We supply small teaching and clinical laboratories, whose staff warm tubes, bottles and flasks in still water.
We need a digital bench water bath of our own, simple enough for shared use.

1. Volume and cost: 3,000 a year, at a works cost of no more than $150 each.
2. Capacity: at least 4.5 L of water with the surface 25 mm below the rim. Vessels up to 130 mm across go in from above. Up to 3 kg of them must stand level, with water free to move beneath.
3. Temperature: any setting from just above room temperature to 100 °C, held within 1 °C at 37 °C. 5 L must warm from 20 to 37 °C within 30 minutes.
4. Supply: 120 V, 60 Hz, at most 400 W, because several baths share a circuit. It must take our stock cord, with an IEC 60320 C13 connector and a NEMA 5-15P plug.
5. Safety: a second temperature limit, set by the user and independent of the main control, which also acts if the bath runs dry. The product will be assessed to IEC 61010-1 and 61010-2-010.
6. Spills: water slopped over the rim must run off outside and stay away from live parts.
7. Space: a bench bay 420 mm wide and 420 mm deep, under a shelf 450 mm above the bench, with the cover open.
8. Cover: samples stay visible with it shut. It opens with one hand at under 5 N, stays open unaided, and comes off without tools for washing. Condensate must not drip into the samples. A 12 mm probe must be able to stay in the water with the cover shut.
9. Handling: no more than 7 kg empty. One person carries it and empties it into a sink.
10. Cleaning: monthly, with mild soap and distilled water.

The designer's answer:

**How much heat, and from where**

Warming 5 L by 17 K in 30 minutes takes 5 × 4186 × 17 / 1800 = 198 W before losses. The ceiling is 400 W. I choose 300 W, which draws 2.5 A at 120 V and does the same job in about 20 minutes before losses.

An immersed element with a stirrer would mix the water better. But a 130 mm vessel in a mouth 152 mm wide leaves only 22 mm across, so coil and pump would have to take one end of the tank. They would also add a motor to the cost and something to clean round. I heat through the floor and let convection mix the water. A bought mica heater, 170 × 64, works at 300 W / 109 cm² = 2.8 W/cm².

**A tank without seams**

A welded box needs simpler tools, but its seams lie under hot water and collect dirt. At 3,000 a year I can pay for drawing dies. The tank is 0.8 mm stainless 304, drawn in three stages with an anneal, then trimmed. Drawing asks for large radii and a taper: 42 mm at the mouth's corners, 20 mm round the floor, walls leaning 2.5 degrees. All studs are welded underneath, so no hole pierces the tank.

The rim is the one-third food-pan size, 325 × 176. The mouth is 302 × 152 and the depth 150, which gives about 5 L at 25 mm below the rim and 6.2 L to the brim.

A loose stainless tray keeps vessels 18 mm off the heated floor. At its top the tank is still 140 mm wide, so a 130 mm vessel fits.

**Where the mains parts go**

The safety thermostat reaches 44.5 mm behind the front wall's outer face, so a space about 45 mm deep is needed somewhere. Under the tank it would raise the open cover from 393 to about 438 mm. That just fits below the shelf, but puts live parts where a leak falls and beside the heater. At one side it would widen the bath from 365 to 410 mm, while the panel would still need depth at the front. So all the mains parts but the inlet and the heater stand in front of the tank, with a galvanised bulkhead between. Relay and 5 V supply are mounted high on its dry side.

Inlet and heater stay on the tank's side, where a leak on bare terminals could give a user a shock. So the heater is bought with its leads potted into its block. A silicone boot grips the inlet's back and covers its terminals from above. Only a lower corner is open, where the leads slope down and away.

**Keeping water outside**

The tank's rim turns down over a raised seat on a moulded collar. Between them a 5 mm silicone sponge gasket is squeezed to 3.3 mm, or 34%, by spacers moulded on the seat. The collar's skirt hangs 18 mm below the top of the housing. At the front it stands 18.5 mm out, and the knob only 12 mm, so drips fall clear of the controls. At the back the plugged-in cord stands out further than the skirt, so a small hood covers the inlet.

The collar is flame-retardant polycarbonate, because its seat lies against a rim near 100 °C, where ABS softens. Moulding puts seat, skirt, bosses and hinge lugs in one piece. The bezel sits in cooler air and is flame-retardant ABS.

The cost aim decides the rest of the body. One large moulded case would need a far bigger tool. Housing, rear panel and base are 1 mm steel, laser cut, folded where needed and powder coated. This asks for one bend radius, reliefs at the corners, and masked earth points.

**A cover that drains and lifts off**

A flat loose lid is cheapest, but condensate hangs over the samples, and a lid of this size laid beside the bath needs well over 500 mm of bench, even turned endways. I use a clear gable with 45 degree slopes. Water on the slopes runs down to a gutter-shaped lip inside the tank's mouth, which drips near the wall except behind the probe notch. A front notch 28 mm wide leaves 22 mm inside the mouth for a probe.

The cover is vacuum formed from 4 mm polycarbonate and routed to outline. A forming tool costs much less than an injection mould this deep, and acrylic would be close to softening in steam.

A stainless leaf carries two 5 mm pins with flats 3 mm apart. They turn in keyholes in the collar, whose throats are 3.4 mm wide. The flats pass only within about 6 degrees of 65 degrees open: 2.5 × sin(36.9° + 6°) = 1.7 mm, half the throat. There the cover lifts out; shut or fully open, it is captive. At 90 degrees the leaf's lip meets the seat, and weight holds the cover back.

**Two controls and a fuse**

A thermistor lies against the tank's floor, 21 mm from the heater's edge. The board drives a solid-state relay, which can give short pulses near the set point without wearing contacts.

The independent limit is a bought capillary thermostat, 30 to 110 °C, in series with the relay. Its bulb must feel the water in normal use and the heater in a dry tank. An aluminium spreader between heater and tank therefore runs on past the heater and carries the bulb. The heater's own 260 °C thermal fuse backs up both controls.

Also bought are the two-pole rocker, the C14 inlet with its 4 A fuse and boot, the 5 V supply, the handle, feet and fasteners.

**Putting it together**

1. Press in nuts and studs; weld hood, rear panel and earth studs to the housing; coat it; fit the inlet with its leads and boot.
2. Build up the bezel with its board, thermostat, films and switch, and screw it to the housing. Stick the caution label beside it.
3. Lower the loaded bulkhead in from above and screw its tabs.
4. Weld the tank's studs; clamp on spreader, heater, plate and thermistor. Bolt the tank to the collar over the gasket, wrap it, lower it in and screw the collar down.
5. From below, clip on the bulb, wire, earth and insulate. Fit base and feet.
6. Put in the tray and hang the cover at 65 degrees.
7. Test earth and insulation, calibrate, and try the safety trip.

**Check against the brief**

1. Cost: not costed; a priced parts list at 3,000 a year has to be set against the $150 before release. Folded steel, a formed cover and bought controls serve it.
2. Capacity: met, about 5 L against 4.5 L at 25 mm below the rim. A 130 mm vessel fits on the tray, which stands level on the flat floor. Water passes through its 8 mm holes and under its 8 mm arches. Under 30 N at mid-span the tray's side flanges alone see 35 MPa, and stainless 304 yields at about 205 MPa.
3. Temperature: 20 minutes to 37 °C before losses. Warm-up, the 1 °C band, settings just above room temperature and reaching 100 °C are to be tested, since nothing stirs the water.
4. Supply: met, 300 W plus a 5 W supply against 400 W, with a C14 inlet for the stock cord.
5. Safety: to be tested. I estimate that a dry heater reaches 120 to 220 °C, depending on the limit set, before the thermostat opens. Assessment to IEC 61010-1 and 61010-2-010 is still to come.
6. Spills: the paths are provided; to be tested. The bulkhead is a splash wall, not a seal: 22 mm stays open at each end, and the heater and the inlet's terminals lie on the tank's side of it. By surface tension the base's 2 mm drain holes may hold back 2 × 0.072 / (9810 × 0.001) = 0.015 m of water, and the inlet's lowest terminal, the neutral, is only 15.6 mm above the base. Wider drains or a higher inlet must be designed before release. The inlet's boot has to be tested with a leaking tank, and the heater's potting hot and wet, since water that passes either could give a user a shock.
7. Space: met, 365 wide, 377 deep and 393 high with the cover open, against 420, 420 and 450.
8. Cover: about 2 N at the handle by estimate, to be tested. Staying open, tool-free removal and the probe are met: the cover balances at 72 degrees and stops at 90, lifts out at 65, and leaves 22 mm for a 12 mm probe. Visibility through a steamed cover is to be tested. Condensate: missed in part. The slopes drain to the gutter, but drops can still fall from the ridge, which is flat for about 10 mm, from the screw heads inside, and from the recess behind the probe notch. Two things have to be worked out before release: a ridge and a recess that drain to the gutter on either side of the notch and can still be vacuum formed, and a fixing for handle and leaf with no screw heads inside. The cover must then be tried in steam.
9. Handling: about 6 kg by estimate, to be weighed. Emptying means lifting and tilting about 11 kg, because I left out a drain, and is to be tried. Hot water can scald, so a caution label on the front, left of the controls, tells the user to unplug the bath and let it cool before lifting it. The instructions, still to be written, must say the same.
10. Cleaning: met with soap and distilled water, which harm neither stainless 304 nor polycarbonate; tray and cover lift out. Bleach would pit the tank.

The model doesn't yet have the changes to the cover: it still has the flat ridge, the undrained recess and the screw heads inside.

Other points stay open. Nothing damps the cover as it shuts, so it needs soft buffers, not yet drawn. Without a seal it lets some steam out, and the test at 100 °C must show whether it needs one. Polycarbonate ages in hot steam, so the cover needs a life test, and polysulfone sheet if it fails. The rim nuts, at 0.4 N m, can press with 0.4 / (0.2 × 0.004) = 500 N, which is 13 MPa on a spacer's 39 mm². Hot polycarbonate may creep under that, so the gasket's squeeze must be checked after long running. If it has changed, steel sleeves round the rim studs must take the load.

design.py (build123d, millimetres) builds the pieces and their assembly, and ends with product, the parts list, where each made piece names the folder of its shop programs. Its other words: bodies: what moves as one, the first standing still; joins: how the copies of a body hold; joints: a tree, each at 0 in the pose drawn; after: joints that move first; holds_by: the pair that keeps a setting, or hand, or load; loose: taken away before the rest moves; stops: copies that meet at the end of a range; couples: gears, screws, belts and cables; followers: pushed along until they touch; springs: their two ends; cables: drawn only; order: each copy with the way it comes from, and how far; show: about six seconds of the product at work; comes_out: pulls right out; carries: the load of its use; yearly: how many are made in a year; spec: the ratings, loads, sizes and flows of such a product; turn: leaves its place by turning. Part 1 of 2:

FILE: design.py
"""Digital water bath, 5 L, 120 V 300 W. The tank's axis is x = y = 0."""
from functools import cache
from math import copysign, cos, pi, radians, sin, sqrt, tan

from build123d import *


# Tank, gasket and tray
RIM_Z, RIM_L, RIM_W, RIM_CORNER, RIM_EDGE, RIM_DROP = 198, 325, 176, 12, 3, 3.5
MOUTH_L, MOUTH_W, MOUTH_CORNER, MOUTH_EDGE = 302, 152, 42, 4
TANK_T, TANK_DEPTH, TANK_TAPER, TANK_FILLET = 0.8, 150, 2.5, 20  # 5 L at 25 under the rim
TANK_Z = RIM_Z - TANK_DEPTH
GASKET_T, GASKET_SQUEEZE, GASKET_LAND, GASKET_INSET = 5, 0.34, 3, 2
RIM_STUDS = [(x, y) for x in (-150, 150) for y in (-75, 75)]
TRAY_L, TRAY_W, TRAY_CUT = 244, 102, 16
TRAY_H, TRAY_LEG, TRAY_FOOT, TRAY_ARCH = 18, 56, 25, 8
TRAY_PITCH, TRAY_COLUMNS, TRAY_ROWS, TRAY_HOLE, FINGER_HOLE = 18, 12, 5, 8, 22
FINGER_X = 3 * TRAY_PITCH

# Housing, rear panel and base
SHEET, RELIEF, FLANGE = 1, 1.5, 20  # sheet is bent at a radius of its thickness
PUNCH_ROOM = 15  # from a flange's end to the next corner
FOOT_H = 10
BODY_Z, BODY_TOP = FOOT_H + SHEET, 171
BODY_X, BODY_FRONT, BODY_REAR, BODY_CUT = 173, -142, 102, 15.5
PANEL_CUT, PANEL_CUT_X = (190, 68), 19
FRONT_FEET, REAR_FEET = [(x, -103) for x in (-161, 161)], [(x, 90) for x in (-140, 140)]
BASE_SCREWS, DRIVER_NOTCH = [(-161, -20), (161, -20), (0, BODY_FRONT + 12)], (15, 22, 2)
REAR_Y = BODY_REAR - SHEET
INLET_X, INLET_Z, INLET_CUT = -110, 34, (32, 27.5)  # for an IEC 60320 C14 inlet with fuse
INLET_BODY, BOOT_Z, BOOT_L, BOOT_T = (27.1, 31.6, 2.3), -9, 27, 1.2  # the boot starts behind the inlet's snaps
HOOD_Z, HOOD_W, HOOD_TAB, HOOD_REACH, HOOD_SLOPE = 60, 50, 14, 28, 15
VENT, VENT_PITCH, VENTS, VENT_Z = (30, 3), 10, 11, (45, 125)
DRAIN_D, DRAIN_PITCH, DRAINS = 2, (40, 130), (7, 2)
REAR_CLIP, SIDE_CLIP = (0, 93), (164, 15)
CLEAR_M4, CLINCH_M4, CLINCH_M3, STUD_M4 = 4.5, 5.4, 4.2, 4

# Bulkhead, with the mains parts on its dry side, at x and height
BULKHEAD_Y, BULKHEAD_X, BULKHEAD_TOP, TAB_W, TAB_L = -96, 150, 167, 20, 16
BULKHEAD = Plane.XZ.offset(-BULKHEAD_Y).location
TAB_SCREWS, BULKHEAD_SCREW = [(x, -104) for x in (-162, 162)], (0, -84)
RELAY_AT, RELAY_SPAN = (-10, 120), 47.6
SUPPLY_AT, SUPPLY_SPAN, STANDOFF_L = (-105, 120), (48, 28), 8
RELAY_SCREWS = [(RELAY_AT[0] + s * RELAY_SPAN / 2, RELAY_AT[1]) for s in (-1, 1)]
SUPPLY_SCREWS = [(SUPPLY_AT[0] + s * SUPPLY_SPAN[0] / 2, SUPPLY_AT[1] + t * SUPPLY_SPAN[1] / 2) for s in (-1, 1) for t in (-1, 1)]
GROMMETS, GROMMET_HOLE, TOP_CLIP = {"mains": (105, 28), "sensor": (-105, 28)}, 14, (-55, 159)

# Collar
WALL, DRAFT = 3, 3
DECK_Z, DECK_X, DECK_FRONT, DECK_REAR, DECK_CUT = 183, 178, -156, 107, 20.5
SKIRT = [(DECK_Z, 0), (166.5, 1), (162.5, 4), (153, 4.5)]  # height, and how far it stands out there
SEAT_L, SEAT_W, SEAT_CORNER, SEAT_EDGE = 334, 187, 17, 4
SEAT_Z = RIM_Z - TANK_T - GASKET_T * (1 - GASKET_SQUEEZE)
OPENING_GAP, SPACER_D, STUD_HOLE = 2.5, 10, 6.5
COLLAR_SCREWS = [(x, y) for x in (-157.5, 157.5) for y in (-63, 63)]
SPIGOT_D, SPIGOT_SLOT = 6, (14, 6.8)
RIB_T, RIB_PITCH, RIBS, BEAM_T, BEAM_H = 1.8, 60, 5, 2.2, 26
LUG_W, LUG_TOP, LUG_ROOT = 14, 216, 1.5
PIVOT_Y, PIVOT_Z, PIN_D, PIN_FLATS, PIN_L, PIN_HEAD, PIN_PLAY = 97, 210, 5, 3, 13, 5, 0.4
LUG = [(DECK_Z, 51.5, 69), (PIVOT_Z, 52, 66.5), (LUG_TOP, 57, 66)]  # height, inner and outer x; the inner face slopes to lead the leaf in
KEYHOLE = (2.7, 2.9, 20)  # radii and length of its drafted bore, from the leaf outward
THROAT_H, LEAD_IN, LIFT_OFF = 3, 50, 65  # the pins' flats pass the throats only with the cover this far open

# Cover, handle and hinge leaf
COVER_T, COVER_X, COVER_Y, COVER_CORNER = 2.15, 160, 86, 12  # formed from 4 mm sheet, which thins unevenly; the wall is its mean
FIN_X, FIN_L, FIN_RUN = 175, 33, 15
GUTTER_X, GUTTER_Y, GUTTER_CUT, GUTTER_DEPTH, GUTTER_TAPER = 147.5, 72, 25.5, 6, 20
GUTTER_Z = RIM_Z + COVER_T - GUTTER_DEPTH
DOME_FOOT, DOME_HEAD = (137, 64, 18), (120, 57, 16)  # half length, half width and cut corner
RIDGE_Z, RIDGE_Y, DOME_EDGE = 293, 7, 5
RECESS_FOOT, RECESS_HEAD = (21, -39), (37, -21)  # half width and back wall
NOTCH_W, NOTCH_Y = 28, -54
HANDLE_D, HANDLE_X, HANDLE_H, HANDLE_BEND, HANDLE_THREAD = 10, 64, 31, 15, 11
LEAF_T, LEAF_W, LEAF_LAND, LEAF_Y, LEAF_RISE = 1.5, 102, 18, 63, 8
TAIL, LIP_W, EAR_L = 20, 82, 26
PIVOT = Pos(0, PIVOT_Y, PIVOT_Z) * Rot(LIFT_OFF, 0, 0)
LEAF_Z, LIP_Z = PIVOT_Z + LEAF_RISE, PIVOT_Z - TAIL - LEAF_T
LIP_REACH = PIVOT_Y - SEAT_W / 2 + (LIP_Z - DECK_Z) * tan(radians(DRAFT))  # to the seat, which stops the open cover
LEAF_SCREW_X, LEAF_SCREW_Y = 39, 55
ROOF = Pos(0, LEAF_SCREW_Y, RIDGE_Z + RIDGE_Y - LEAF_SCREW_Y) * Rot(-45, 0, 0)  # the rear slope

# Control panel: x, height, and distance out from the housing
PANEL = Plane.XZ.offset(-BODY_FRONT).location
BEZEL_AT, BEZEL_L, BEZEL_W, BEZEL_H, BEZEL_TAPER, BEZEL_T, BEZEL_RIM = (21, 57), 218, 92, 10, 10, 2.5, 2
BEZEL_LAND, FILM, FILM_PLAY, FACE_H = 1.6, 0.5, 0.2, 9.2
OVERLAY, OVERLAY_T = (211, 85, 2), 0.25  # length, width and corner; thin enough for a key to click at 3 to 4 N
POCKET_AT, POCKET, FLOOR_H = (63, 57), (92, 58, 4), -6.5
LABEL, LABEL_ROOM, LABEL_LAMP, SPINDLE_HOLE, LAMP_HOLE = (87, 53, 2), 3.4, 10.4, 10, 8.2  # switch and lamp seat on the bezel, inside the label
DISPLAY_AT, DISPLAY = (-34.5, 78), (50, 19, 1)
FILTER_AT, FILTER = (-40, 72.5), (76, 39, 2)
CAUTION_AT, CAUTION = (-122, 80), (50, 32, 2)  # on the housing, left of the bezel
KEYS, KEY_D, EMBOSS = [(x, y) for y in (45, 29) for x in (-53, -27.5)], 13, 0.5
KEY_H, KEY_HOLE, KEY_DISH = 9.5, 4.5, 0.3  # the button ends 0.2 under the key, and the dish stops the finger
LAMPS, LAMP_D = [(-53, 57), (-27.5, 57), (-70.5, 83.5), (-70.5, 71.5)], 3.5
PIPE_D, PIPE_L, PIPE_HEAD = 3, 7, (4, 0.6)  # light pipes bring the lamps up to the film
KNOB_AT, PILOT_AT, ROCKER_AT, ROCKER_CUT = (41.5, 48), (41.5, 71), (82.5, 55), (22, 28.7)
KNOB_SET, THERMOSTAT_H, THERMOSTAT_SPAN, SPINDLE_FLAT, EARTH_TAB = 125, -14.5, 28, 4.6, 27
THERMOSTAT_SCREWS = [(KNOB_AT[0] + s * THERMOSTAT_SPAN / 2, KNOB_AT[1]) for s in (-1, 1)]
BEZEL_SCREWS = [(BEZEL_AT[0] + x, BEZEL_AT[1] + y) for x in (-101, 101) for y in (-38, 38)]
BOARD_AT, BOARD, BOARD_T = (-33, 57), (84, 66), 1.6
BOARD_SCREWS = [(x, y) for x in (-70, -10) for y in (37, 61)]
PLUGS = {"supply": (3, 30), "relay": (2, 72), "sensor": (3, 84)}
HEADERS = {"supply": (2, 2.5), "relay": (3, 2.5), "sensor": (2, 2)}  # pins and pitch, JST XH and PH
BOSS_D, PILOT_HOLE, PILOT_DEPTH, CLEAR_M3, BEZEL_HOLE = 6, 2.4, 7.5, 3.2, 3.8

# In each pole of the bought power switch, a sprung plunger throws a contact blade over centre
POLE_X, ROCKER_H, ROCKER_UNDER, ROCKER_TILT = 5.5, 1.1, 2, 8
POLES = [(-POLE_X, 0), (POLE_X, 0)]
WELL_L, CHAMBER_W, CHAMBER_H, CRADLE_H = 26.2, 5.2, -15.5, -12.5
BLADE_W, BLADE_T, BLADE_L, BLADE_RISE, BLADE_TILT = 5, 0.6, 8.5, 1.5, 16
STEM_D, STEM_L, PLUNGER_D, PLUNGER_L, PLUNGER_PLAY = 4.6, 8, 3, 5, 0.1
SPRING_WIRE, SPRING_D, SPRING_FREE, SPRING_COILS = 0.4, 2.8, 8.5, 8
NOSE_REACH, SOCKET_H = [(ROCKER_H - CRADLE_H) * sin(radians(a)) / sin(radians(ROCKER_TILT + BLADE_TILT)) for a in (BLADE_TILT, ROCKER_TILT)]
SPRING_L = NOSE_REACH + PLUNGER_D / 2 - PLUNGER_L

# Under and round the tank
HEATER, HEATER_CORNER, HEATER_T, PLATE_T, LEAD_WINDOW = (170, 64), 5, 3, 2, (30, 18, 3)
SPREADER_END, SPREADER_W, SPREADER_CORNER = 122, 96, 14
SPREADER_Z = TANK_Z - PLATE_T
PLATE_Z = SPREADER_Z - HEATER_T - PLATE_T
FELT_T, PAD, PAD_HOLE = 10, (300, 126, 35), 10
JACKET_T, JACKET_Z, JACKET_TOP, JACKET_CORNER, JACKET_SEAM = 8, 50, 180, 38, 1
HEATER_STUDS = [(x, y) for x in (-60, 60) for y in (-20, 20)]
STUD_FLANGE, LUG_T, BARREL, WASHER_T, LOCK_T, BAND_T, SENSOR_T = 1, 0.75, 5, 0.8, 0.5, 1.2, 3
BULB_X, BULB_D, BULB_L = 116, 6, 90
CLIP_W, CLIP_T, CLIP_GRIP, CLIP_PRESS = 40, 0.5, 0.2, 0.4
CLIP_STUD, SENSOR_STUD, EARTH_STUD = (99, 0), (-112, -18), (-112, 18)
PAD_STUDS = [*HEATER_STUDS, CLIP_STUD, EARTH_STUD]

UP = (Align.CENTER, Align.CENTER, Align.MIN)
DOWN = (Align.CENTER, Align.CENTER, Align.MAX)


def octagon(x, front, rear, cut, out=0):
    """A rectangle with cut corners, grown by out."""
    x, front, rear, cut = x + out, front - out, rear + out, cut + out * (2 - sqrt(2))
    right = [(x - cut, front), (x, front + cut), (x, rear - cut), (x - cut, rear)]
    return Polygon(*right, *[(-u, v) for u, v in reversed(right)], align=None)


def rounded(length, width, corner, out=0, **how):
    return RectangleRounded(length + 2 * out, width + 2 * out, corner + out, **how)


def level(part, z):
    return part.edges().filter_by(lambda e: all(abs((e @ u).Z - z) < 1e-4 for u in (0, 0.5, 1)))


def roots(part, z):
    """Where bosses and walls stand on the largest face at z."""
    face = part.faces().filter_by(Plane.XY).filter_by(lambda f: abs(f.center().Z - z) < 1e-4).sort_by(SortBy.AREA)[-1]
    return [edge for wire in face.inner_wires() for edge in wire.edges()]


def holes(places, d):
    with Locations(*places):
        Circle(d / 2, mode=Mode.SUBTRACT)


def folded(points, t, width, plane=Plane.YZ, ratio=1):
    """A strip bent along points at an inside radius of ratio * t, with its thickness to the left of them."""
    with BuildPart() as strip:
        with BuildSketch(plane):
            with BuildLine():
                Polyline(*points)
                offset(amount=t, side=Side.LEFT, kind=Kind.INTERSECTION)
            make_face()
        extrude(amount=width / 2, both=True)
        inner, outer = [], []
        for a, b, c in zip(points, points[1:], points[2:]):
            near, far = strip.edges().filter_by(Axis(plane.origin, plane.z_dir)).sort_by_distance(plane.from_local_coords(b))[:2]
            left = (Vector(b) - a).cross(Vector(c) - b).Z > 0
            inner.append(far if left else near)
            outer.append(near if left else far)
        fillet(inner, ratio * t)
        fillet(outer, ratio * t + t)
    return strip.part


def tank_size(z):
    """Length and width over the tank's walls at z."""
    return [size + 2 * (TANK_T - (RIM_Z - z) * tan(radians(TANK_TAPER))) for size in (MOUTH_L, MOUTH_W)]


@cache
def tank_form(inset):
    """All that lies under the tank's upper face, or under a face inset from it."""
    top = RIM_Z - inset
    with BuildPart() as form:
        with BuildSketch(Plane.XY.offset(top)):
            rounded(RIM_L, RIM_W, RIM_CORNER, -inset)
        extrude(amount=TANK_DEPTH + 10, dir=(0, 0, -1))
        fillet(level(form, top), RIM_EDGE - inset)
        floor = TANK_Z + TANK_T - inset
        for z in (top, floor):
            with BuildSketch(Plane.XY.offset(z)):
                rounded(MOUTH_L, MOUTH_W, MOUTH_CORNER, inset - (RIM_Z - z) * tan(radians(TANK_TAPER)))
        loft(ruled=True, mode=Mode.SUBTRACT)
        fillet(level(form, floor), TANK_FILLET + inset)
        fillet(form.faces().sort_by(Axis.Z)[-1].inner_wires()[0].edges(), MOUTH_EDGE - inset)
    return form.part


def make_tank():
    with BuildPart() as tank:
        add(tank_form(0))
        add(tank_form(TANK_T), mode=Mode.SUBTRACT)
        with BuildSketch(Plane.XY.offset(RIM_Z - RIM_DROP)):  # the trim of the turned-down rim
            rounded(RIM_L, RIM_W, RIM_CORNER, 5)
            rounded(RIM_L, RIM_W, RIM_CORNER, -5, mode=Mode.SUBTRACT)
        extrude(amount=-RIM_Z, mode=Mode.SUBTRACT)
        with Locations((0, 0, TANK_Z - 1)):
            Box(RIM_L, RIM_W, TANK_Z, align=DOWN, mode=Mode.SUBTRACT)
    return tank.part


def make_gasket():
    # Closed-cell silicone sponge, drawn free; the collar's spacers set its squeeze
    with BuildPart() as gasket:
        with BuildSketch():
            rounded(RIM_L, RIM_W, RIM_CORNER, -GASKET_INSET)
            rounded(MOUTH_L, MOUTH_W, MOUTH_CORNER, GASKET_LAND, mode=Mode.SUBTRACT)
            holes(RIM_STUDS, SPACER_D + 1)
        extrude(amount=GASKET_T)
    return gasket.part


def make_tray():
    with BuildPart() as tray:
        x, y = TRAY_L / 2, TRAY_W / 2
        add(folded([(x, 0), (x, TRAY_H), (-x, TRAY_H), (-x, 0)], SHEET, TRAY_LEG, Plane.XZ))
        x -= 3 * SHEET
        add(folded([(y, 0), (y, TRAY_H), (-y, TRAY_H), (-y, 0)], SHEET, 2 * (x - TRAY_CUT)))
        with BuildSketch(Plane.XZ):  # each long side stands on two feet, and water passes under the arch between them
            RectangleRounded(2 * (x - TRAY_CUT - TRAY_FOOT), 2 * TRAY_ARCH, 3)
        extrude(amount=TRAY_W, both=True, mode=Mode.SUBTRACT)
        fillet(level(tray, 0).filter_by(lambda e: e.length < 2 * SHEET), 3)
        with BuildSketch(Plane.XY.offset(TRAY_H)):
            Polygon((x, TRAY_LEG / 2), (x - TRAY_CUT, y - 3 * SHEET), (0, 0), align=None)
            mirror(about=Plane.XZ)
            mirror(about=Plane.YZ)
        extrude(amount=-SHEET)
        with Locations((-FINGER_X, 0), (FINGER_X, 0)):
            Hole(FINGER_HOLE / 2, 2 * TRAY_H)
        grid = GridLocations(TRAY_PITCH, TRAY_PITCH, TRAY_COLUMNS, TRAY_ROWS)
        with Locations(*[p for p in grid if p.position.Y or abs(abs(p.position.X) - FINGER_X) > TRAY_PITCH]):
            Hole(TRAY_HOLE / 2, 2 * TRAY_H)
    return tray.part


def make_housing():
    x, side = BODY_X - BODY_CUT, BODY_REAR - BODY_FRONT - 2 * (BODY_CUT + PUNCH_ROOM)
    middle, height = (BODY_FRONT + BODY_REAR) / 2, BODY_TOP - BODY_Z
    right = [(x, BODY_FRONT), (BODY_X, BODY_FRONT + BODY_CUT), (BODY_X, BODY_REAR - BODY_CUT), (x, BODY_REAR), (x - FLANGE, BODY_REAR)]
    walls = [((s * BODY_X, middle), (0, s), side) for s in (-1, 1)] + [((0, BODY_FRONT), (1, 0), 2 * (x - PUNCH_ROOM))]
    with BuildPart() as housing:
        add(folded([(-u, v) for u, v in reversed(right)] + right, SHEET, height, Plane.XY.offset(BODY_Z + height / 2)))
        for centre, along, length in walls:  # flanges
            with Locations(*[Plane((*centre, z), Vector(along) * up, (0, 0, up)) for z, up in ((BODY_Z, 1), (BODY_TOP, -1))]):
                Box(length + 2 * RELIEF, 4 * SHEET, 3 * SHEET, align=UP, mode=Mode.SUBTRACT)  # bend reliefs
                add(folded([(0, 3 * SHEET), (0, 0), (FLANGE, 0)], SHEET, length))
        with BuildSketch(Plane(PANEL)):
            with Locations((PANEL_CUT_X, BEZEL_AT[1])):
                RectangleRounded(*PANEL_CUT, 2)
            with Locations(*BEZEL_SCREWS):
                Circle(BEZEL_HOLE / 2)
        extrude(amount=-SHEET, mode=Mode.SUBTRACT)
        with BuildSketch(Plane.XY.offset(BODY_Z)):
            with Locations(*FRONT_FEET, *BASE_SCREWS):
                Circle(CLINCH_M4 / 2)
            with Locations(SIDE_CLIP):
                Circle(STUD_M4 / 2)
            with Locations(*COLLAR_SCREWS):  # a bit holder passes here
                RectangleRounded(*DRIVER_NOTCH)
        extrude(amount=SHEET, mode=Mode.SUBTRACT)
        with BuildSketch(Plane.XY.offset(BODY_TOP)):
            rounded(MOUTH_L, MOUTH_W, MOUTH_CORNER, JACKET_T + 0.5)  # the jacket passes here
            with Locations(*[(u - copysign(SPIGOT_D / 2, u), v) for u, v in COLLAR_SCREWS]):  # the collar's spigots drop in
                SlotOverall(*SPIGOT_SLOT)
            with Locations(*TAB_SCREWS):
                Circle(CLINCH_M4 / 2)
        extrude(amount=-SHEET, mode=Mode.SUBTRACT)
    return housing.part


def make_rear_panel():
    # Spot welded to the housing
    with BuildPart() as panel:
        add(folded([(REAR_Y - FLANGE, BODY_Z), (REAR_Y, BODY_Z), (REAR_Y, BODY_TOP)], SHEET, 2 * (BODY_X - BODY_CUT - 2)))
        with BuildSketch(Plane.XZ.offset(-REAR_Y)):
            with Locations((INLET_X, INLET_Z)):
                RectangleRounded(*INLET_CUT, 2)
            with Locations(*[(0, z) for z in VENT_Z]), GridLocations(VENT_PITCH, 0, VENTS, 1):
                SlotOverall(*VENT, rotation=90)
        extrude(amount=SHEET, mode=Mode.SUBTRACT)
        with Locations(*[(*p, BODY_Z) for p in REAR_FEET]):
            Hole(CLINCH_M4 / 2, SHEET)
        with Locations((*REAR_CLIP, BODY_Z)):
            Hole(STUD_M4 / 2, SHEET)
    return panel.part


def make_inlet_hood():
    # Leads what drips off the collar past the mains inlet
    return folded([(0, HOOD_TAB), (0, 0), (HOOD_REACH, -HOOD_REACH * tan(radians(HOOD_SLOPE)))], SHEET, HOOD_W)


def make_base():
    # Closed under the mains parts; what leaks behind the bulkhead drains away
    with BuildPart() as base:
        with BuildSketch(Plane.XY.offset(FOOT_H)):
            octagon(BODY_X, BODY_FRONT, BODY_REAR, BODY_CUT, -SHEET)
            holes([*FRONT_FEET, *REAR_FEET, *BASE_SCREWS, BULKHEAD_SCREW], CLEAR_M4)
            holes(GridLocations(*DRAIN_PITCH, *DRAINS), DRAIN_D)
        extrude(amount=SHEET)
    return base.part


def make_bulkhead():
    # Parts the tank from the mains parts. It hangs by two tabs on the housing's flanges, and the base screws to its foot
    y, top = BULKHEAD_Y + SHEET, BODY_TOP + SHEET
    with BuildPart() as bulkhead:
        add(folded([(y + FLANGE, BODY_Z + SHEET), (y, BODY_Z + SHEET), (y, top), (y - TAB_L, top)], SHEET, 2 * BULKHEAD_X))
        with BuildSketch(Plane.XY.offset(top)), Locations((0, y - TAB_L)):
            Rectangle(2 * (BULKHEAD_X + TAB_W), TAB_L - 3 * SHEET, align=(Align.CENTER, Align.MIN))
            holes([(u, v - y + TAB_L) for u, v in TAB_SCREWS], CLEAR_M4)
        extrude(amount=-SHEET)
        with Locations((0, y, BULKHEAD_TOP)):
            Box(2 * (BULKHEAD_X - TAB_W), 2 * TAB_L, TAB_L, align=UP, mode=Mode.SUBTRACT)
        with Locations((*BULKHEAD_SCREW, BODY_Z)):
            Hole(CLINCH_M4 / 2, SHEET)
        for places, d in ((RELAY_SCREWS, CLINCH_M4), (SUPPLY_SCREWS, CLINCH_M3), (GROMMETS.values(), GROMMET_HOLE), ([TOP_CLIP], STUD_M4)):
            with Locations(*[BULKHEAD * Pos(p) for p in places]):
                Hole(d / 2, SHEET)
    return bulkhead.part


@cache
def collar_form(inset):
    """The collar as a solid, or with inset the room inside it."""
    deck, seat = DECK_Z - inset, SEAT_Z - inset
    with BuildPart() as form:
        for (z, out), drop in zip(SKIRT, (1, 1 / 3, 1 / 3, 0)):
            with BuildSketch(Plane.XY.offset(z - drop * inset)):
                octagon(DECK_X, DECK_FRONT, DECK_REAR, DECK_CUT, out - inset)
        loft(ruled=True)
        fillet(form.edges() - level(form, SKIRT[-1][0]), 1 if inset else 2)
        with BuildSketch(Plane.XY.offset(deck)):
            rounded(SEAT_L, SEAT_W, SEAT_CORNER, -inset)
        extrude(amount=seat - deck, taper=DRAFT)
        fillet(level(form, seat), SEAT_EDGE - inset)
        if not inset:
            fillet(form.faces().filter_by(Plane.XY).sort_by(Axis.Z)[1].inner_wires()[0].edges(), 2)
        rows = [(deck, *LUG[0][1:]), (PIVOT_Z - PIN_D / 2 - inset, *LUG[1][1:])] if inset else LUG
        for s in (-1, 1):
            for z, inner, outer in rows:
                with BuildSketch(Plane.XY.offset(z)), Locations((s * (inner + outer) / 2, PIVOT_Y)):
                    rounded(outer - inner, LUG_W, WALL + 1, -inset - (z - deck) * tan(radians(1)))
            loft(ruled=True)
        if not inset:
            fillet(level(form, LUG_TOP), 1)
            fillet(form.faces().filter_by_position(Axis.Z, SEAT_Z + 1, PIVOT_Z).edges().filter_by_position(Axis.Z, DECK_Z - 1, SEAT_Z + 1), LUG_ROOT)
    return form.part


def make_collar():
    with BuildPart() as collar:
        add(collar_form(0))
        add(collar_form(WALL), mode=Mode.SUBTRACT)
        with BuildSketch(Plane.XY.offset(SEAT_Z - WALL)):
            rounded(MOUTH_L, MOUTH_W, MOUTH_CORNER, OPENING_GAP)
        extrude(amount=WALL, taper=-DRAFT, mode=Mode.SUBTRACT)
        with Locations(*[(*p, SEAT_Z) for p in RIM_STUDS]):
            Cone(SPACER_D / 2, SPACER_D / 2 - 0.2, RIM_Z - TANK_T - SEAT_Z, align=UP)
            Cone(STUD_HOLE / 2 - 0.1, STUD_HOLE / 2, RIM_Z - SEAT_Z, align=UP, mode=Mode.SUBTRACT)
            Hole(2.5, WALL)
        with Locations(*[(*p, BODY_TOP) for p in COLLAR_SCREWS]):  # bosses with spigots
            Cone(4.4, 4.6, SEAT_Z - 2 - BODY_TOP, align=UP)
            Cone(SPIGOT_D / 2 - 0.4, SPIGOT_D / 2, SHEET, align=DOWN)
        with Locations(*[(*p, BODY_TOP - SHEET) for p in COLLAR_SCREWS]):
            Cone(1.55, 1.35, SEAT_Z - WALL - BODY_TOP + SHEET, align=UP, mode=Mode.SUBTRACT)
        front, beam = DECK_FRONT + WALL / 2, (WALL - SEAT_W) / 2
        with BuildSketch(Plane.XY.offset(DECK_Z - 2)):  # ribs that carry the deck on the housing's flange
            with Locations((0, (front + beam) / 2)), GridLocations(RIB_PITCH, 0, RIBS, 1):
                Rectangle(RIB_T, beam - front)
        extrude(amount=DECK_Z - 2 - BODY_TOP, dir=(0, 0, -1), taper=1)
        with BuildSketch(Plane.XY.offset(DECK_Z - 2)), Locations((0, beam)):  # a beam that keeps the gasket squeezed between the studs
            Rectangle(SEAT_L - 2 * SEAT_CORNER, BEAM_T)
        extrude(amount=BEAM_H, dir=(0, 0, -1), taper=0.6)
        with BuildSketch(Plane.YZ), Locations((PIVOT_Y, PIVOT_Z)):  # keyholes for the pivot pins, under a V that leads them in
            throat, rise = (PIN_FLATS + PIN_PLAY) / 2, LUG_TOP - PIVOT_Z
            right = [(throat, 0), (throat, THROAT_H), (throat + rise * tan(radians(LEAD_IN)), THROAT_H + rise)]
            Polygon(*right, *[(-u, v) for u, v in reversed(right)], align=None)
        extrude(amount=BODY_X, both=True, mode=Mode.SUBTRACT)
        with Locations(*[Pos(s * LEAF_W / 2, PIVOT_Y, PIVOT_Z) * Rot(0, s * 90, 0) for s in (-1, 1)]):
            Cone(*KEYHOLE, align=UP, mode=Mode.SUBTRACT)
    return collar.part


@cache
def cover_form(inset):
    """All that lies under the cover's outer face, or under a face inset from it."""
    flange, gutter = RIM_Z + COVER_T - inset, GUTTER_Z - inset
    with BuildPart() as dome:
        for z, (x, y, cut) in ((GUTTER_Z, DOME_FOOT), (RIDGE_Z, DOME_HEAD)):
            with BuildSketch(Plane.XY.offset(z - inset)):
                octagon(x, -y, y, cut, -inset)
        loft(ruled=True)
        with BuildSketch(Plane.YZ), Locations((0, RIDGE_Z + RIDGE_Y - inset * sqrt(2))):  # the gable, at 45 degrees
            Polygon((0, 0), (-RIM_W, -RIM_W), (RIM_W, -RIM_W), align=None)
        extrude(amount=RIM_L, both=True, mode=Mode.INTERSECT)
        fillet(dome.edges() - level(dome, gutter), DOME_EDGE - inset)
        for z, (x, y) in ((GUTTER_Z, RECESS_FOOT), (RIDGE_Z, RECESS_HEAD)):
            with BuildSketch(Plane.XY.offset(z - inset)), Locations((0, y - COVER_Y / 2)):
                rounded(2 * x, COVER_Y, DOME_EDGE, inset)
        loft(ruled=True, mode=Mode.SUBTRACT)
        fillet(dome.edges(Select.NEW) - level(dome, gutter), DOME_EDGE - 1 - inset)
    with BuildPart() as form:
        with Locations((0, 0, flange)):
            Box(2 * FIN_X + 20, 2 * COVER_Y + 20, 20 - inset, align=DOWN)
        with BuildSketch(Plane.XY.offset(flange)) as mouth:
            octagon(GUTTER_X, -GUTTER_Y, GUTTER_Y, GUTTER_CUT, 0.7 * inset)
            fillet(mouth.vertices(), 8 + 0.7 * inset)
        extrude(amount=GUTTER_DEPTH, dir=(0, 0, -1), taper=GUTTER_TAPER, mode=Mode.SUBTRACT)
        add(dome.part)
        fillet(level(form, gutter), 2 + inset)
        fillet(level(form, flange).filter_by(lambda e: abs((e @ 0.5).X) < FIN_X and abs((e @ 0.5).Y) < COVER_Y), DOME_EDGE - 1 - inset)
    return form.part


def cover_outline():
    """The flange with its two fins and the thermometer notch."""
    right = [(NOTCH_W / 2, NOTCH_Y), (NOTCH_W / 2, -COVER_Y), (FIN_X, -COVER_Y), (FIN_X, FIN_L - COVER_Y), (COVER_X, FIN_L + FIN_RUN - COVER_Y), (COVER_X, COVER_Y)]
    with BuildSketch() as outline:
        Polygon(*right, *[(-x, y) for x, y in reversed(right)], align=None)
        fillet(outline.vertices().filter_by(lambda v: abs(v.Y - NOTCH_Y) > 0.1), COVER_CORNER)
        fillet(outline.vertices().filter_by(lambda v: abs(v.Y - NOTCH_Y) < 0.1 and abs(v.X) < NOTCH_W), 5)
    return outline.sketch


def make_cover():
    with BuildPart() as cover:
        add(cover_form(0))
        add(cover_form(COVER_T), mode=Mode.SUBTRACT)
        extrude(cover_outline(), amount=2 * RIDGE_Z, both=True, mode=Mode.INTERSECT)
        with Locations(*[Pos(s * HANDLE_X, 0, RIDGE_Z) for s in (-1, 1)], *[ROOF * Pos(s * LEAF_SCREW_X, 0) for s in (-1, 1)]):
            Hole(CLEAR_M4 / 2, 2 * COVER_T)
    return cover.part


def make_handle():
    # A stock nylon pull, which stays cool over the steam
    with BuildPart() as handle:
        with BuildLine(Plane.XZ):
            FilletPolyline((-HANDLE_X, 0), (-HANDLE_X, HANDLE_H), (HANDLE_X, HANDLE_H), (HANDLE_X, 0), radius=HANDLE_BEND)
        with BuildSketch(), Locations((-HANDLE_X, 0)):
            Circle(HANDLE_D / 2)
        sweep()
        with Locations((-HANDLE_X, 0), (HANDLE_X, 0)):
            Cylinder(2, HANDLE_THREAD, align=UP, mode=Mode.SUBTRACT)  # M4 inserts
    return handle.part


def make_hinge_leaf():
    """Down the cover's back, over the pivot, and a lip that meets the collar when the cover stands open."""
    t, eave, run = LEAF_T, RIDGE_Z + RIDGE_Y - LEAF_Y, LEAF_LAND / sqrt(2)
    tail, ear = PIVOT_Y + TAIL, Pos(0, PIVOT_Y)
    with BuildPart() as leaf:
        add(folded([(LEAF_Y - run, eave + run), (LEAF_Y, eave), (LEAF_Y, LEAF_Z), (PIVOT_Y - EAR_L / 2 - RELIEF, LEAF_Z)], t, LEAF_W))
        add(folded([(PIVOT_Y - EAR_L, LEAF_Z), (tail, LEAF_Z), (tail, PIVOT_Z - LIP_REACH)], t, LIP_W))
        x, low = LEAF_W / 2 - t, PIVOT_Z - 1.5 * PIN_D
        with Locations(ear):
            add(folded([(-x, low), (-x, LEAF_Z), (x, LEAF_Z), (x, low)], t, EAR_L, Plane.XZ))
        fillet(level(leaf, low).filter_by(Axis.X), 5)
        fillet(level(leaf, PIVOT_Z - LIP_REACH).filter_by(Axis.Y) + leaf.edges().filter_by(Axis(ROOF)), 1.5)
        with Locations(*[ROOF * Pos(s * LEAF_SCREW_X, 0) for s in (-1, 1)]):
            Hole(CLEAR_M4 / 2, 2 * t)
        with BuildSketch(Plane(PIVOT * Rot(0, 90, 0))):  # these holes set the pins' flats in line
            pin_section(PIN_PLAY / 2)
        extrude(amount=LEAF_W, both=True, mode=Mode.SUBTRACT)
    return leaf.part


def pin_section(play):
    Circle((PIN_D + play) / 2)
    Rectangle(2 * PIN_D, PIN_FLATS + play, mode=Mode.INTERSECT)


def make_pivot_pin():
    # Its round head is tack welded inside the leaf's ear
    with BuildPart() as pin:
        with BuildSketch():
            pin_section(0)
        extrude(amount=LEAF_T + PIN_L)
        Cylinder(PIN_D / 2, PIN_HEAD, align=DOWN)
    return pin.part


def pocket_form(out):
    with BuildPart() as form:
        for z in (BEZEL_H - out, FLOOR_H - out):
            with BuildSketch(Plane.XY.offset(z)), Locations(POCKET_AT):
                rounded(*POCKET, out - (BEZEL_H - z) * tan(radians(5)))
        loft(ruled=True)
        fillet(level(form, FLOOR_H - out), 0.8 + out)
    return form.part


def bezel_room():
    with BuildPart() as room:
        with BuildSketch(), Locations(BEZEL_AT):
            rounded(BEZEL_L, BEZEL_W, 5, -BEZEL_T)
        extrude(amount=FACE_H - BEZEL_T, taper=BEZEL_TAPER)
        fillet(level(room, FACE_H - BEZEL_T), 0.8)
    return room.part


def make_bezel():
    back, floor = FACE_H - BEZEL_T, FLOOR_H - BEZEL_T
    with BuildPart() as bezel:
        with BuildSketch(Plane.XY.offset(BEZEL_LAND)) as outline, Locations(BEZEL_AT):
            RectangleRounded(BEZEL_L, BEZEL_W, 5)
        extrude(amount=BEZEL_H - BEZEL_LAND, taper=BEZEL_TAPER)
        extrude(outline.sketch, amount=-BEZEL_LAND)
        fillet(level(bezel, BEZEL_H), 1)
        add(bezel_room(), mode=Mode.SUBTRACT)
        add(pocket_form(BEZEL_T))
        add(pocket_form(0), mode=Mode.SUBTRACT)
        with BuildSketch(Plane.XY.offset(FACE_H)):  # the overlay's recess, inside a rim
            with Locations(BEZEL_AT):
                rounded(*OVERLAY, FILM_PLAY)
            with Locations(POCKET_AT):
                rounded(*POCKET, BEZEL_RIM, mode=Mode.SUBTRACT)
        extrude(amount=BEZEL_H, mode=Mode.SUBTRACT)
        with BuildSketch(Plane.XY.offset(FACE_H - FILM)), Locations(FILTER_AT):
            rounded(*FILTER, FILM_PLAY)
        extrude(amount=FILM, mode=Mode.SUBTRACT)
        with Locations(*[(*p, FACE_H) for p in KEYS]):
            CounterBoreHole(KEY_HOLE / 2, KEY_D / 2 + 1, KEY_DISH, BEZEL_T)
        with Locations(*BEZEL_SCREWS, *BOARD_SCREWS):  # bosses
            Cone(BOSS_D / 2, BOSS_D / 2 + 0.1, back, align=UP)
            Cone(PILOT_HOLE / 2 + 0.05, PILOT_HOLE / 2 - 0.05, PILOT_DEPTH, align=UP, mode=Mode.SUBTRACT)
        with Locations(*[(*p, THERMOSTAT_H) for p in THERMOSTAT_SCREWS]):
            Cone(4.5, 4.7, floor - THERMOSTAT_H, align=UP)
            Cone(CLEAR_M4 / 2 + 0.15, CLEAR_M4 / 2, FLOOR_H - THERMOSTAT_H, align=UP, mode=Mode.SUBTRACT)
        with Locations(*[(*p, FLOOR_H) for p in THERMOSTAT_SCREWS]):
            Cone(0, 4.6, 4.6, align=DOWN, mode=Mode.SUBTRACT)  # countersinks, under the label
        fillet(roots(bezel, back) + roots(bezel, floor), 0.6)
        with Locations(*[(*p, FACE_H - FILM) for p in LAMPS]):
            CounterBoreHole(PIPE_D / 2, PIPE_HEAD[0] / 2 + 0.1, PIPE_HEAD[1], BEZEL_T)
        with BuildSketch():
            with Locations(DISPLAY_AT):
                rounded(*DISPLAY, 1)
            pocket_holes(LAMP_HOLE, 0, Mode.ADD)
        extrude(amount=2 * BEZEL_H, both=True, mode=Mode.SUBTRACT)
    return bezel.part


def pocket_holes(lamp, room, mode):
    for place, d in ((KNOB_AT, SPINDLE_HOLE), (PILOT_AT, lamp)):
        with Locations(place):
            Circle(d / 2, mode=mode)
    with Locations(ROCKER_AT):
        Rectangle(ROCKER_CUT[0] + room, ROCKER_CUT[1] + room, mode=mode)


def make_overlay():
    # Its printed windows are openings, sealed by the filter film that is bonded behind them
    with BuildPart() as overlay:
        with BuildSketch():
            with Locations(BEZEL_AT):
                RectangleRounded(*OVERLAY)
            with Locations(POCKET_AT):
                rounded(*POCKET, BEZEL_RIM + FILM_PLAY, mode=Mode.SUBTRACT)
            with Locations(DISPLAY_AT):
                RectangleRounded(*DISPLAY, mode=Mode.SUBTRACT)
            holes(LAMPS, LAMP_D)
        extrude(amount=OVERLAY_T)
        for z, mode in ((OVERLAY_T, Mode.ADD), (0, Mode.SUBTRACT)):  # embossed keys
            with Locations(*[(*p, z) for p in KEYS]):
                Cone(KEY_D / 2, KEY_D / 2 - EMBOSS, EMBOSS, align=UP, mode=mode)
    return overlay.part


def make_pocket_label():
    with BuildPart() as label:
        with BuildSketch():
            with Locations(POCKET_AT):
                RectangleRounded(*LABEL)
            pocket_holes(LABEL_LAMP, LABEL_ROOM, Mode.SUBTRACT)
        extrude(amount=FILM)
    return label.part


def make_caution_label():
    # Printed on its back: hot water; unplug the bath and let it cool before lifting it
    with BuildPart() as label:
        with BuildSketch():
            RectangleRounded(*CAUTION)
        extrude(amount=OVERLAY_T)
    return label.part


def make_window():
    with BuildPart() as window:
        with BuildSketch(), Locations(FILTER_AT):
            RectangleRounded(*FILTER)
        extrude(amount=FILM)
    return window.part


def make_control_board():
    with BuildPart() as board:
        with BuildSketch():
            with Locations(BOARD_AT):
                Rectangle(*BOARD)
            holes(BOARD_SCREWS, CLEAR_M3)
        extrude(amount=BOARD_T)
    return board.part


def heater_layer(t, outline, studs, stud_hole):
    with BuildPart() as layer:
        with BuildSketch():
            RectangleRounded(*outline)
            RectangleRounded(*LEAD_WINDOW, mode=Mode.SUBTRACT)
            holes(studs, stud_hole)
        extrude(amount=t)
    return layer.part


def make_heater_plate():
    # Presses the heater flat against the spreader
    return heater_layer(PLATE_T, (*HEATER, HEATER_CORNER), HEATER_STUDS, CLEAR_M4)


def make_heat_spreader():
    # Lies in paste between tank and heater, and carries the thermostat's bulb: water holds its end at the bath's temperature, and dry it follows the heater
    with BuildPart() as spreader:
        with BuildSketch():
            with Locations((SPREADER_END, 0)):
                RectangleRounded(SPREADER_END + HEATER[0] / 2, SPREADER_W, SPREADER_CORNER, align=(Align.MAX, Align.CENTER))
            holes([*HEATER_STUDS, CLIP_STUD], STUD_HOLE)
        extrude(amount=PLATE_T)
    return spreader.part


def make_insulation():
    # Glass-fibre felt under heater, sensor and bulb
    return heater_layer(FELT_T, PAD, PAD_STUDS, PAD_HOLE)


def make_jacket():
    # A self-adhesive strip of glass-fibre felt, wrapped round the tank
    with BuildPart() as wall:
        for z in (JACKET_Z, JACKET_TOP):
            with BuildSketch(Plane.XY.offset(z)):
                RectangleRounded(*tank_size(z), JACKET_CORNER)
        loft(ruled=True)
    with BuildPart() as jacket:
        add(Solid.thicken(Shell(wall.faces() - wall.faces().filter_by(Plane.XY)), JACKET_T))
        Box(JACKET_SEAM, MOUTH_W, RIM_Z, align=(Align.CENTER, Align.MIN, Align.MIN), mode=Mode.SUBTRACT)
    return jacket.part


def make_bulb_clip():
    # A spring, drawn free, that seats on the spreader, grips the thermostat's bulb and presses it into paste there
    foot, under = SPREADER_Z, SPREADER_Z - BULB_D + CLIP_PRESS
    near, far = [BULB_X + s * (BULB_D - CLIP_GRIP) / 2 for s in (-1, 1)]
    with BuildPart() as clip:
        add(folded([(far, foot - 1), (far, under), (near, under), (near, foot), (CLIP_STUD[0] - 7, foot)], CLIP_T, CLIP_W, Plane.XZ, 2))
        with Locations((*CLIP_STUD, foot)):
            Hole(CLEAR_M4 / 2, CLIP_T)
    return clip.part


def ring(outside, bore, height, z=0):
    with BuildPart() as part:
        with BuildSketch(Plane.XY.offset(z)):
            Circle(outside / 2)
            Circle(bore / 2, mode=Mode.SUBTRACT)
        extrude(amount=height)
    return part.part


def make_screw(d, length, head, high):
    with BuildPart() as screw:
        Cylinder(head / 2, high, align=UP)
        fillet(level(screw, high), high / 2)
        Cylinder(d / 2, length, align=DOWN)
        with Locations((0, 0, high)):
            for turn in (0, 90):
                Box(0.55 * head, 0.2 * d, high, rotation=(0, 0, turn), mode=Mode.SUBTRACT)
    return screw.part


def make_countersunk_screw():
    with BuildPart() as screw:
        Cone(2, 4.48, 2.48, align=DOWN)
        Cylinder(2, 12, align=DOWN)
    return screw.part


def make_nut(flats, bore, height):
    with BuildPart() as nut:
        with BuildSketch():
            RegularPolygon(flats / 2, 6, major_radius=False)
            Circle(bore / 2, mode=Mode.SUBTRACT)
        extrude(amount=height)
    return nut.part


def make_lock_nut():
    with BuildPart() as nut:
        add([make_nut(7, 4, 3.2), ring(6.6, 4, 1.8, 3.2)])
    return nut.part


def make_clinch_nut():
    with BuildPart() as nut:
        add([ring(7.9, 4, 2), ring(CLINCH_M4, 4, 0.9, -0.9)])
    return nut.part


def make_stud(length):
    with BuildPart() as stud:
        Cylinder(2.75, STUD_FLANGE, align=UP)
        Cylinder(2, length, align=UP)
    return stud.part


def make_foot():
    with BuildPart() as foot:
        Cone(8.5, 10, FOOT_H, align=UP)
        fillet(level(foot, 0), 1)
        with Locations(Rot(180, 0, 0)):
            CounterBoreHole(2.15, 4.5, FOOT_H - 2.8, FOOT_H)
    return foot.part


def make_lug():
    with BuildPart() as lug:
        with BuildSketch():
            Circle(4)
            Rectangle(8, 3, align=(Align.MIN, Align.CENTER))
            Circle(2.15, mode=Mode.SUBTRACT)
        extrude(amount=LUG_T)
        with BuildSketch(Plane.YZ.offset(7)), Locations((0, 1.7)):
            Circle(2.15)
        extrude(amount=BARREL)
    return lug.part


def make_sensor():
    with BuildPart() as sensor:
        with BuildSketch():
            with Locations((6, 0)):
                RectangleRounded(24, 12, 1)
            Circle(3, mode=Mode.SUBTRACT)  # passes over the stud's flange, so that it lies flat on the tank
        extrude(amount=SENSOR_T)
    return sensor.part


def make_cable_clip():
    with BuildPart() as clip:
        with BuildSketch(Plane.XZ), Locations((-10.5, 0)):
            Rectangle(15.5, 2 * BAND_T, align=Align.MIN)
            with Locations((0, 2.5 + BAND_T)):
                Circle(2.5 + BAND_T)
                Circle(2.5, mode=Mode.SUBTRACT)
        extrude(amount=5, both=True)
        Hole(2.2, 2 * BAND_T)
    return clip.part


def make_grommet():
    with BuildPart() as grommet:
        add([ring(18, 10, 2), ring(GROMMET_HOLE, 10, SHEET, -SHEET), ring(18, 10, 2, -SHEET - 2)])
    return grommet.part


def make_light_pipe():
    with BuildPart() as pipe:
        Cylinder(PIPE_HEAD[0] / 2, PIPE_HEAD[1], align=DOWN)
        Cylinder(PIPE_D / 2 + 0.04, PIPE_L, align=DOWN)  # over its crush ribs
    return pipe.part


def make_heater():
    with BuildPart() as heater:
        with BuildSketch():
            RectangleRounded(*HEATER, HEATER_CORNER)
            holes(HEATER_STUDS, STUD_HOLE)
        extrude(amount=HEATER_T)
        Box(24, 12, 8, align=DOWN)  # ceramic block, potted over the thermal fuse and the leads' ends
        with Locations((-6, 0, -8), (6, 0, -8)):
            Cylinder(2, 7, align=DOWN)  # sleeves on the leads
    return heater.part


def make_thermostat_plate():
    with BuildPart() as plate:
        Box(46, 24, 1.5, align=DOWN)
        with Locations((-EARTH_TAB, 0)):  # earth tab, on an arm that leaves room for its receptacle
            Box(6, 6.3, 1.5, align=(Align.MIN, Align.CENTER, Align.MAX))
            Box(0.8, 6.3, 12, align=DOWN)
        Hole(3.05, 1.5)
        with GridLocations(THERMOSTAT_SPAN, 0, 2, 1):
            Hole(2, 1.5)
    return plate.part


def make_thermostat():
    with BuildPart() as body:
        with BuildSketch(Plane.XY.offset(-1.5)):
            RectangleRounded(44, 36, 3)
        extrude(amount=-28.5)
        with Locations((-10, 18, -21), (10, 18, -21)):
            Box(11, 5, 6)
            with Locations((0, 6)):
                Box(6.3, 8, 0.8)
        Hole(3.05, 4)
        with GridLocations(THERMOSTAT_SPAN, 0, 2, 1):
            Hole(2.2, 6.5)
    return body.part


def make_spindle():
    with BuildPart() as spindle:
        with Locations((0, 0, -4)):
            Cylinder(3, 27, align=UP)
        with Locations((0, SPINDLE_FLAT, 11)):
            Box(8, 6, 12, align=UP, mode=Mode.SUBTRACT)  # the knob's flat
    return spindle.part


def make_bulb():
    with BuildPart() as bulb:
        Cylinder(BULB_D / 2, BULB_L)
        fillet(bulb.edges().filter_by(GeomType.CIRCLE), 2)
    return bulb.part


def make_knob():
    with BuildPart() as knob:
        Cylinder(10, 1.5, align=UP)
        with Locations((0, 0, 1.5)):
            Cone(10, 7.5, 1.5, align=UP)
        with BuildSketch(Plane.XY.offset(3)):
            Circle(7.5)
            with PolarLocations(7.75, 18, 10):
                Circle(0.9, mode=Mode.SUBTRACT)
        extrude(amount=14)
        Cylinder(6, 2.5, align=UP, mode=Mode.SUBTRACT)
        with BuildSketch():  # pushed onto a 6 mm D shaft, 0.08 tight; the flat carries the torque
            Circle(2.96)
            with Locations((0, SPINDLE_FLAT)):
                Rectangle(8, 6, mode=Mode.SUBTRACT)
        extrude(amount=14, mode=Mode.SUBTRACT)
        with Locations((0, 4, 17)):
            Box(1, 7, 0.8, mode=Mode.SUBTRACT)  # index
    return knob.part

def make_pilot_lamp():
    with BuildPart() as lamp:
        Cylinder(2.5, 2.5, align=UP)
        fillet(level(lamp, 2.5), 1)
        Cylinder(5, 1.5, align=UP)
        Cylinder(4, 18, align=DOWN)
        with BuildSketch(Plane.XZ):  # snap wedges
            Polygon((3.6, -BEZEL_T), (3.6, -10), (4.7, -BEZEL_T), align=None)
            mirror(about=Plane.YZ)
        extrude(amount=1, both=True)
        with Locations((-1.6, 0, -18), (1.6, 0, -18)):
            Cylinder(0.65, 5, align=DOWN)
    return lamp.part


def fixed_contacts():
    floor, near, far = CHAMBER_H - CRADLE_H, WELL_L / 2 - 0.8, WELL_L / 2
    y, z, _ = Vector(BLADE_L - 1, BLADE_RISE + BLADE_T + 1).rotate(Axis.Z, BLADE_TILT)
    with BuildPart() as contacts:
        with BuildSketch(Plane.YZ):
            Polygon((0, 0), (-1, 0.6), (-1, floor), (1, floor), (1, 0.6), align=None)
            Polygon((y, z), (near, z), (near, floor), (far, floor), (far, z + 0.8), (y, z + 0.8), align=None)
            with Locations((y, z)):
                Circle(1)
        extrude(amount=BLADE_W / 2, both=True)
    return contacts.part


def make_switch_housing():
    with BuildPart() as housing:
        with BuildSketch():
            RectangleRounded(25, 31, 2)
        extrude(amount=2.2)
        chamfer(level(housing, 2.2), 0.5)
        Box(21.7, 28.2, 17, align=DOWN)
        with BuildSketch(Plane.YZ):  # snap wedges
            Polygon((14, -BEZEL_T), (14, -11), (14.9, -BEZEL_T), align=None)
            mirror(about=Plane.YZ)
        extrude(amount=5, both=True)
        with Locations((0, 0, -5.6)):
            Box(20.3, WELL_L, 10, align=UP, mode=Mode.SUBTRACT)
        with Locations(Pos(0, 0, ROCKER_H) * Rot(ROCKER_TILT, 0, 0) * Pos(0, -10, -ROCKER_UNDER)):  # the stop for off; on, the contacts stop the rocker
            Box(3, 4, 5, align=DOWN)
        with Locations(*[(*p, CHAMBER_H) for p in POLES]):
            Box(CHAMBER_W, WELL_L, -CHAMBER_H, align=UP, mode=Mode.SUBTRACT)
        with Locations(*[(*p, CRADLE_H) for p in POLES]):
            add(fixed_contacts())
        with Locations(Pos(0, 0, ROCKER_H) * Rot(0, 90, 0)):
            Hole(0.65, 10.6)
        with Locations(*POLES), Locations((0, 0, -17), (0, 10, -17)):
            Box(6.3, 0.8, 9, align=DOWN)
    return housing.part


def make_rocker():
    with BuildPart() as rocker:
        with BuildSketch(Plane.YZ):
            Circle(12.9)
            Polygon((0, 1.4), (-13, 3.2), (-13, -ROCKER_UNDER), (13, -ROCKER_UNDER), (13, 3.2), align=None, mode=Mode.INTERSECT)
        extrude(amount=10, both=True)
        Cylinder(0.6, 21.1, rotation=(0, 90, 0))
        with Locations(*POLES):  # stems that seat the springs and guide the plungers
            Cylinder(STEM_D / 2, STEM_L, align=DOWN)
            Cylinder((PLUNGER_D + PLUNGER_PLAY) / 2, STEM_L, align=DOWN, mode=Mode.SUBTRACT)
    return rocker.part


def make_plunger():
    with BuildPart() as plunger:
        Sphere(PLUNGER_D / 2)
        Cylinder(PLUNGER_D / 2, PLUNGER_L - PLUNGER_D / 2, align=UP)
    return plunger.part


def make_contact_blade():
    # It rocks on a knife edge, and the plunger's nose lies in the socket above it
    with BuildPart() as blade:
        with BuildSketch(Plane.YZ):
            Polygon((0, 0), (1.8, 3.8), (-1.8, 3.8), align=None)
            with Locations((0, BLADE_RISE)):
                Rectangle(BLADE_L, BLADE_T, align=Align.MIN)
        extrude(amount=BLADE_W / 2, both=True)
        with Locations((0, 0, SOCKET_H - PLUNGER_D / sqrt(2))):
            Cone(0, PLUNGER_D, PLUNGER_D, align=UP, mode=Mode.SUBTRACT)
    return blade.part


def make_key_switch():
    with BuildPart() as body:
        Box(6, 6, 3.5, align=UP)
        with GridLocations(7, 4.5, 2, 2):
            Box(2, 0.7, 0.3, align=UP)
        with Locations((0, 0, 3.5)):
            Hole(1.8, 1.3)
    return body.part


def make_key_button():
    with BuildPart() as button:
        with Locations((0, 0, KEY_H)):
            Cylinder(1.75, KEY_H - 2.7, align=DOWN)
    return button.part


def make_relay():
    with BuildPart() as relay:
        with BuildSketch():
            RectangleRounded(60, 45, 2)
        extrude(amount=23)
        with Locations((0, 0, 3)), GridLocations(RELAY_SPAN + 10, 0, 2, 1):
            Box(20, 10, 20, align=UP, mode=Mode.SUBTRACT)
        with GridLocations(RELAY_SPAN, 0, 2, 1):
            Hole(CLEAR_M4 / 2, 3)
        with Locations((0, 0, 15)), GridLocations(RELAY_SPAN, 25.4, 2, 2):
            Box(13, 11, 8, align=UP, mode=Mode.SUBTRACT)
            Cylinder(4, 3, align=UP)
    return relay.part


def make_power_supply():
    with BuildPart() as supply:
        Box(55, 35, BOARD_T, align=UP)
        with GridLocations(*SUPPLY_SPAN, 2, 2):
            Hole(CLEAR_M3 / 2, BOARD_T)
        with Locations((5, 0)):
            Box(15, 20, 20, align=UP)  # transformer
        with Locations((-10, 7), (-10, -7)):
            Cylinder(4.5, 18, align=UP)
        with GridLocations(SUPPLY_SPAN[0], 0, 2, 1):
            Box(6, 12, 10, align=UP)  # connectors
    return supply.part


def c13_section(out):
    """IEC 60320 C13 and C14."""
    Polygon(*[(s * (x + out), 5 + y + out * (1 if y > 0 else -1)) for s in (1, -1) for x, y in ((12, -8), (12, 3), (7, 8))[::s]], align=None)


def c14_pins(out, extra, mode):
    for x, y, length in ((-7, 3, 12), (7, 3, 12), (0, 7, 15)):  # the earth pin makes first
        with Locations((x, y, -13.5)):
            Box(2 + out, 4 + out, length + extra, align=UP, mode=mode)


def make_inlet():
    with BuildPart() as inlet:
        with BuildSketch():
            RectangleRounded(31, 36, 2)
        extrude(amount=3)
        with BuildSketch():
            RectangleRounded(*INLET_BODY)
        extrude(amount=-24)
        with BuildSketch(Plane.XY.offset(3)):
            c13_section(0.3)
        extrude(amount=-16.5, mode=Mode.SUBTRACT)
        c14_pins(0, 0, Mode.ADD)
        with Locations((-7, 3, -24), (7, 3, -24), (0, 7, -24)):
            Box(0.8, 6.3, 8, align=DOWN)
        with BuildSketch(Plane.XZ):  # snaps
            Polygon((13.3, -SHEET), (13.3, -8), (14.5, -SHEET), align=None)
            mirror(about=Plane.YZ)
        extrude(amount=4, both=True)
        with Locations((0, -10.2, 3)):
            Box(24, 8, 1, mode=Mode.SUBTRACT)  # fuse drawer
    return inlet.part


def make_inlet_boot():
    # Grips the inlet's back and covers its terminals; the leads slope out through the open lower corner
    with BuildPart() as boot:
        with BuildSketch(Plane.XY.offset(BOOT_Z)):
            rounded(*INLET_BODY, BOOT_T)
        extrude(amount=-BOOT_L)
        with BuildSketch(Plane.XY.offset(BOOT_Z)):
            RectangleRounded(*INLET_BODY)
        extrude(amount=BOOT_T - BOOT_L, mode=Mode.SUBTRACT)
        with Locations((-1, -8, -24.5)):
            Box(20, 12, 10, align=(Align.MIN, Align.MAX, Align.MAX), mode=Mode.SUBTRACT)
    return boot.part


def make_connector():
    with BuildPart() as connector:
        with BuildSketch(Plane.XY.offset(4)):
            c13_section(0.2)
        extrude(amount=-17.5)
        c14_pins(-0.3, 1, Mode.SUBTRACT)  # the contacts grip the pins
        with BuildSketch(Plane.XY.offset(4)), Locations((0, 5)):
            RectangleRounded(28, 20, 4)
        extrude(amount=28, taper=4)
        with Locations((0, 5, 32)):
            Cone(6.5, 4.5, 18, align=UP)
    return connector.part


def make_plug():
    """NEMA 5-15P."""
    with BuildPart() as plug:
        with BuildSketch():
            RectangleRounded(26, 27, 8)
        extrude(amount=26, taper=8)
        with Locations((0, 0, 26)):
            Cone(6.5, 4.5, 20, align=UP)
        with Locations((-6.35, 5.2), (6.35, 5.2)):
            Box(1.5, 6.35, 17.5, align=DOWN)
        with Locations((0, -6.7)):
            Cylinder(2.4, 20.6, align=DOWN)
    return plug.part


FLIP = Rot(180, 0, 0)
KNOB = PANEL * Pos(*KNOB_AT, THERMOSTAT_H)
PILOT, ROCKER = PANEL * Pos(*PILOT_AT, FLOOR_H), PANEL * Pos(*ROCKER_AT, FLOOR_H)
ROCKER_PIVOT = ROCKER * Pos(0, 0, ROCKER_H) * Rot(ROCKER_TILT, 0, 0)
NOSE, CRADLE = ROCKER_PIVOT * Pos(0, 0, -NOSE_REACH), ROCKER * Pos(0, 0, CRADLE_H) * Rot(-BLADE_TILT, 0, 0)
INLET = Pos(INLET_X, REAR_Y, INLET_Z) * Rot(-90, 0, 0) * Rot(0, 0, 90)
PLUG = Pos(450, 190, 13.5) * Rot(90, 0, 0) * Rot(0, -65, 0)
RIM_SEATS = [Pos(*p, SEAT_Z - WALL) * FLIP for p in RIM_STUDS]
COLLAR_SEATS = [Pos(*p, BODY_TOP - SHEET) * FLIP for p in COLLAR_SCREWS]
SENSOR = Pos(*SENSOR_STUD, TANK_Z) * FLIP * Rot(0, 0, 90)
# Earth studs on tank, housing, base and rear panel. Each lead has a ring of its own, which lies on a washer over the stud's flange
EARTHS = [Pos(*EARTH_STUD, TANK_Z) * FLIP * Rot(0, 0, 180), Pos(SHEET - BODY_X, 10, 30) * Rot(0, 90, 0) * Rot(0, 0, 90),
          Pos(-135, -20, BODY_Z) * Rot(0, 0, 90), Pos(-72, REAR_Y - SHEET, 45) * Rot(90, 0, 0) * Rot(0, 0, -90)]
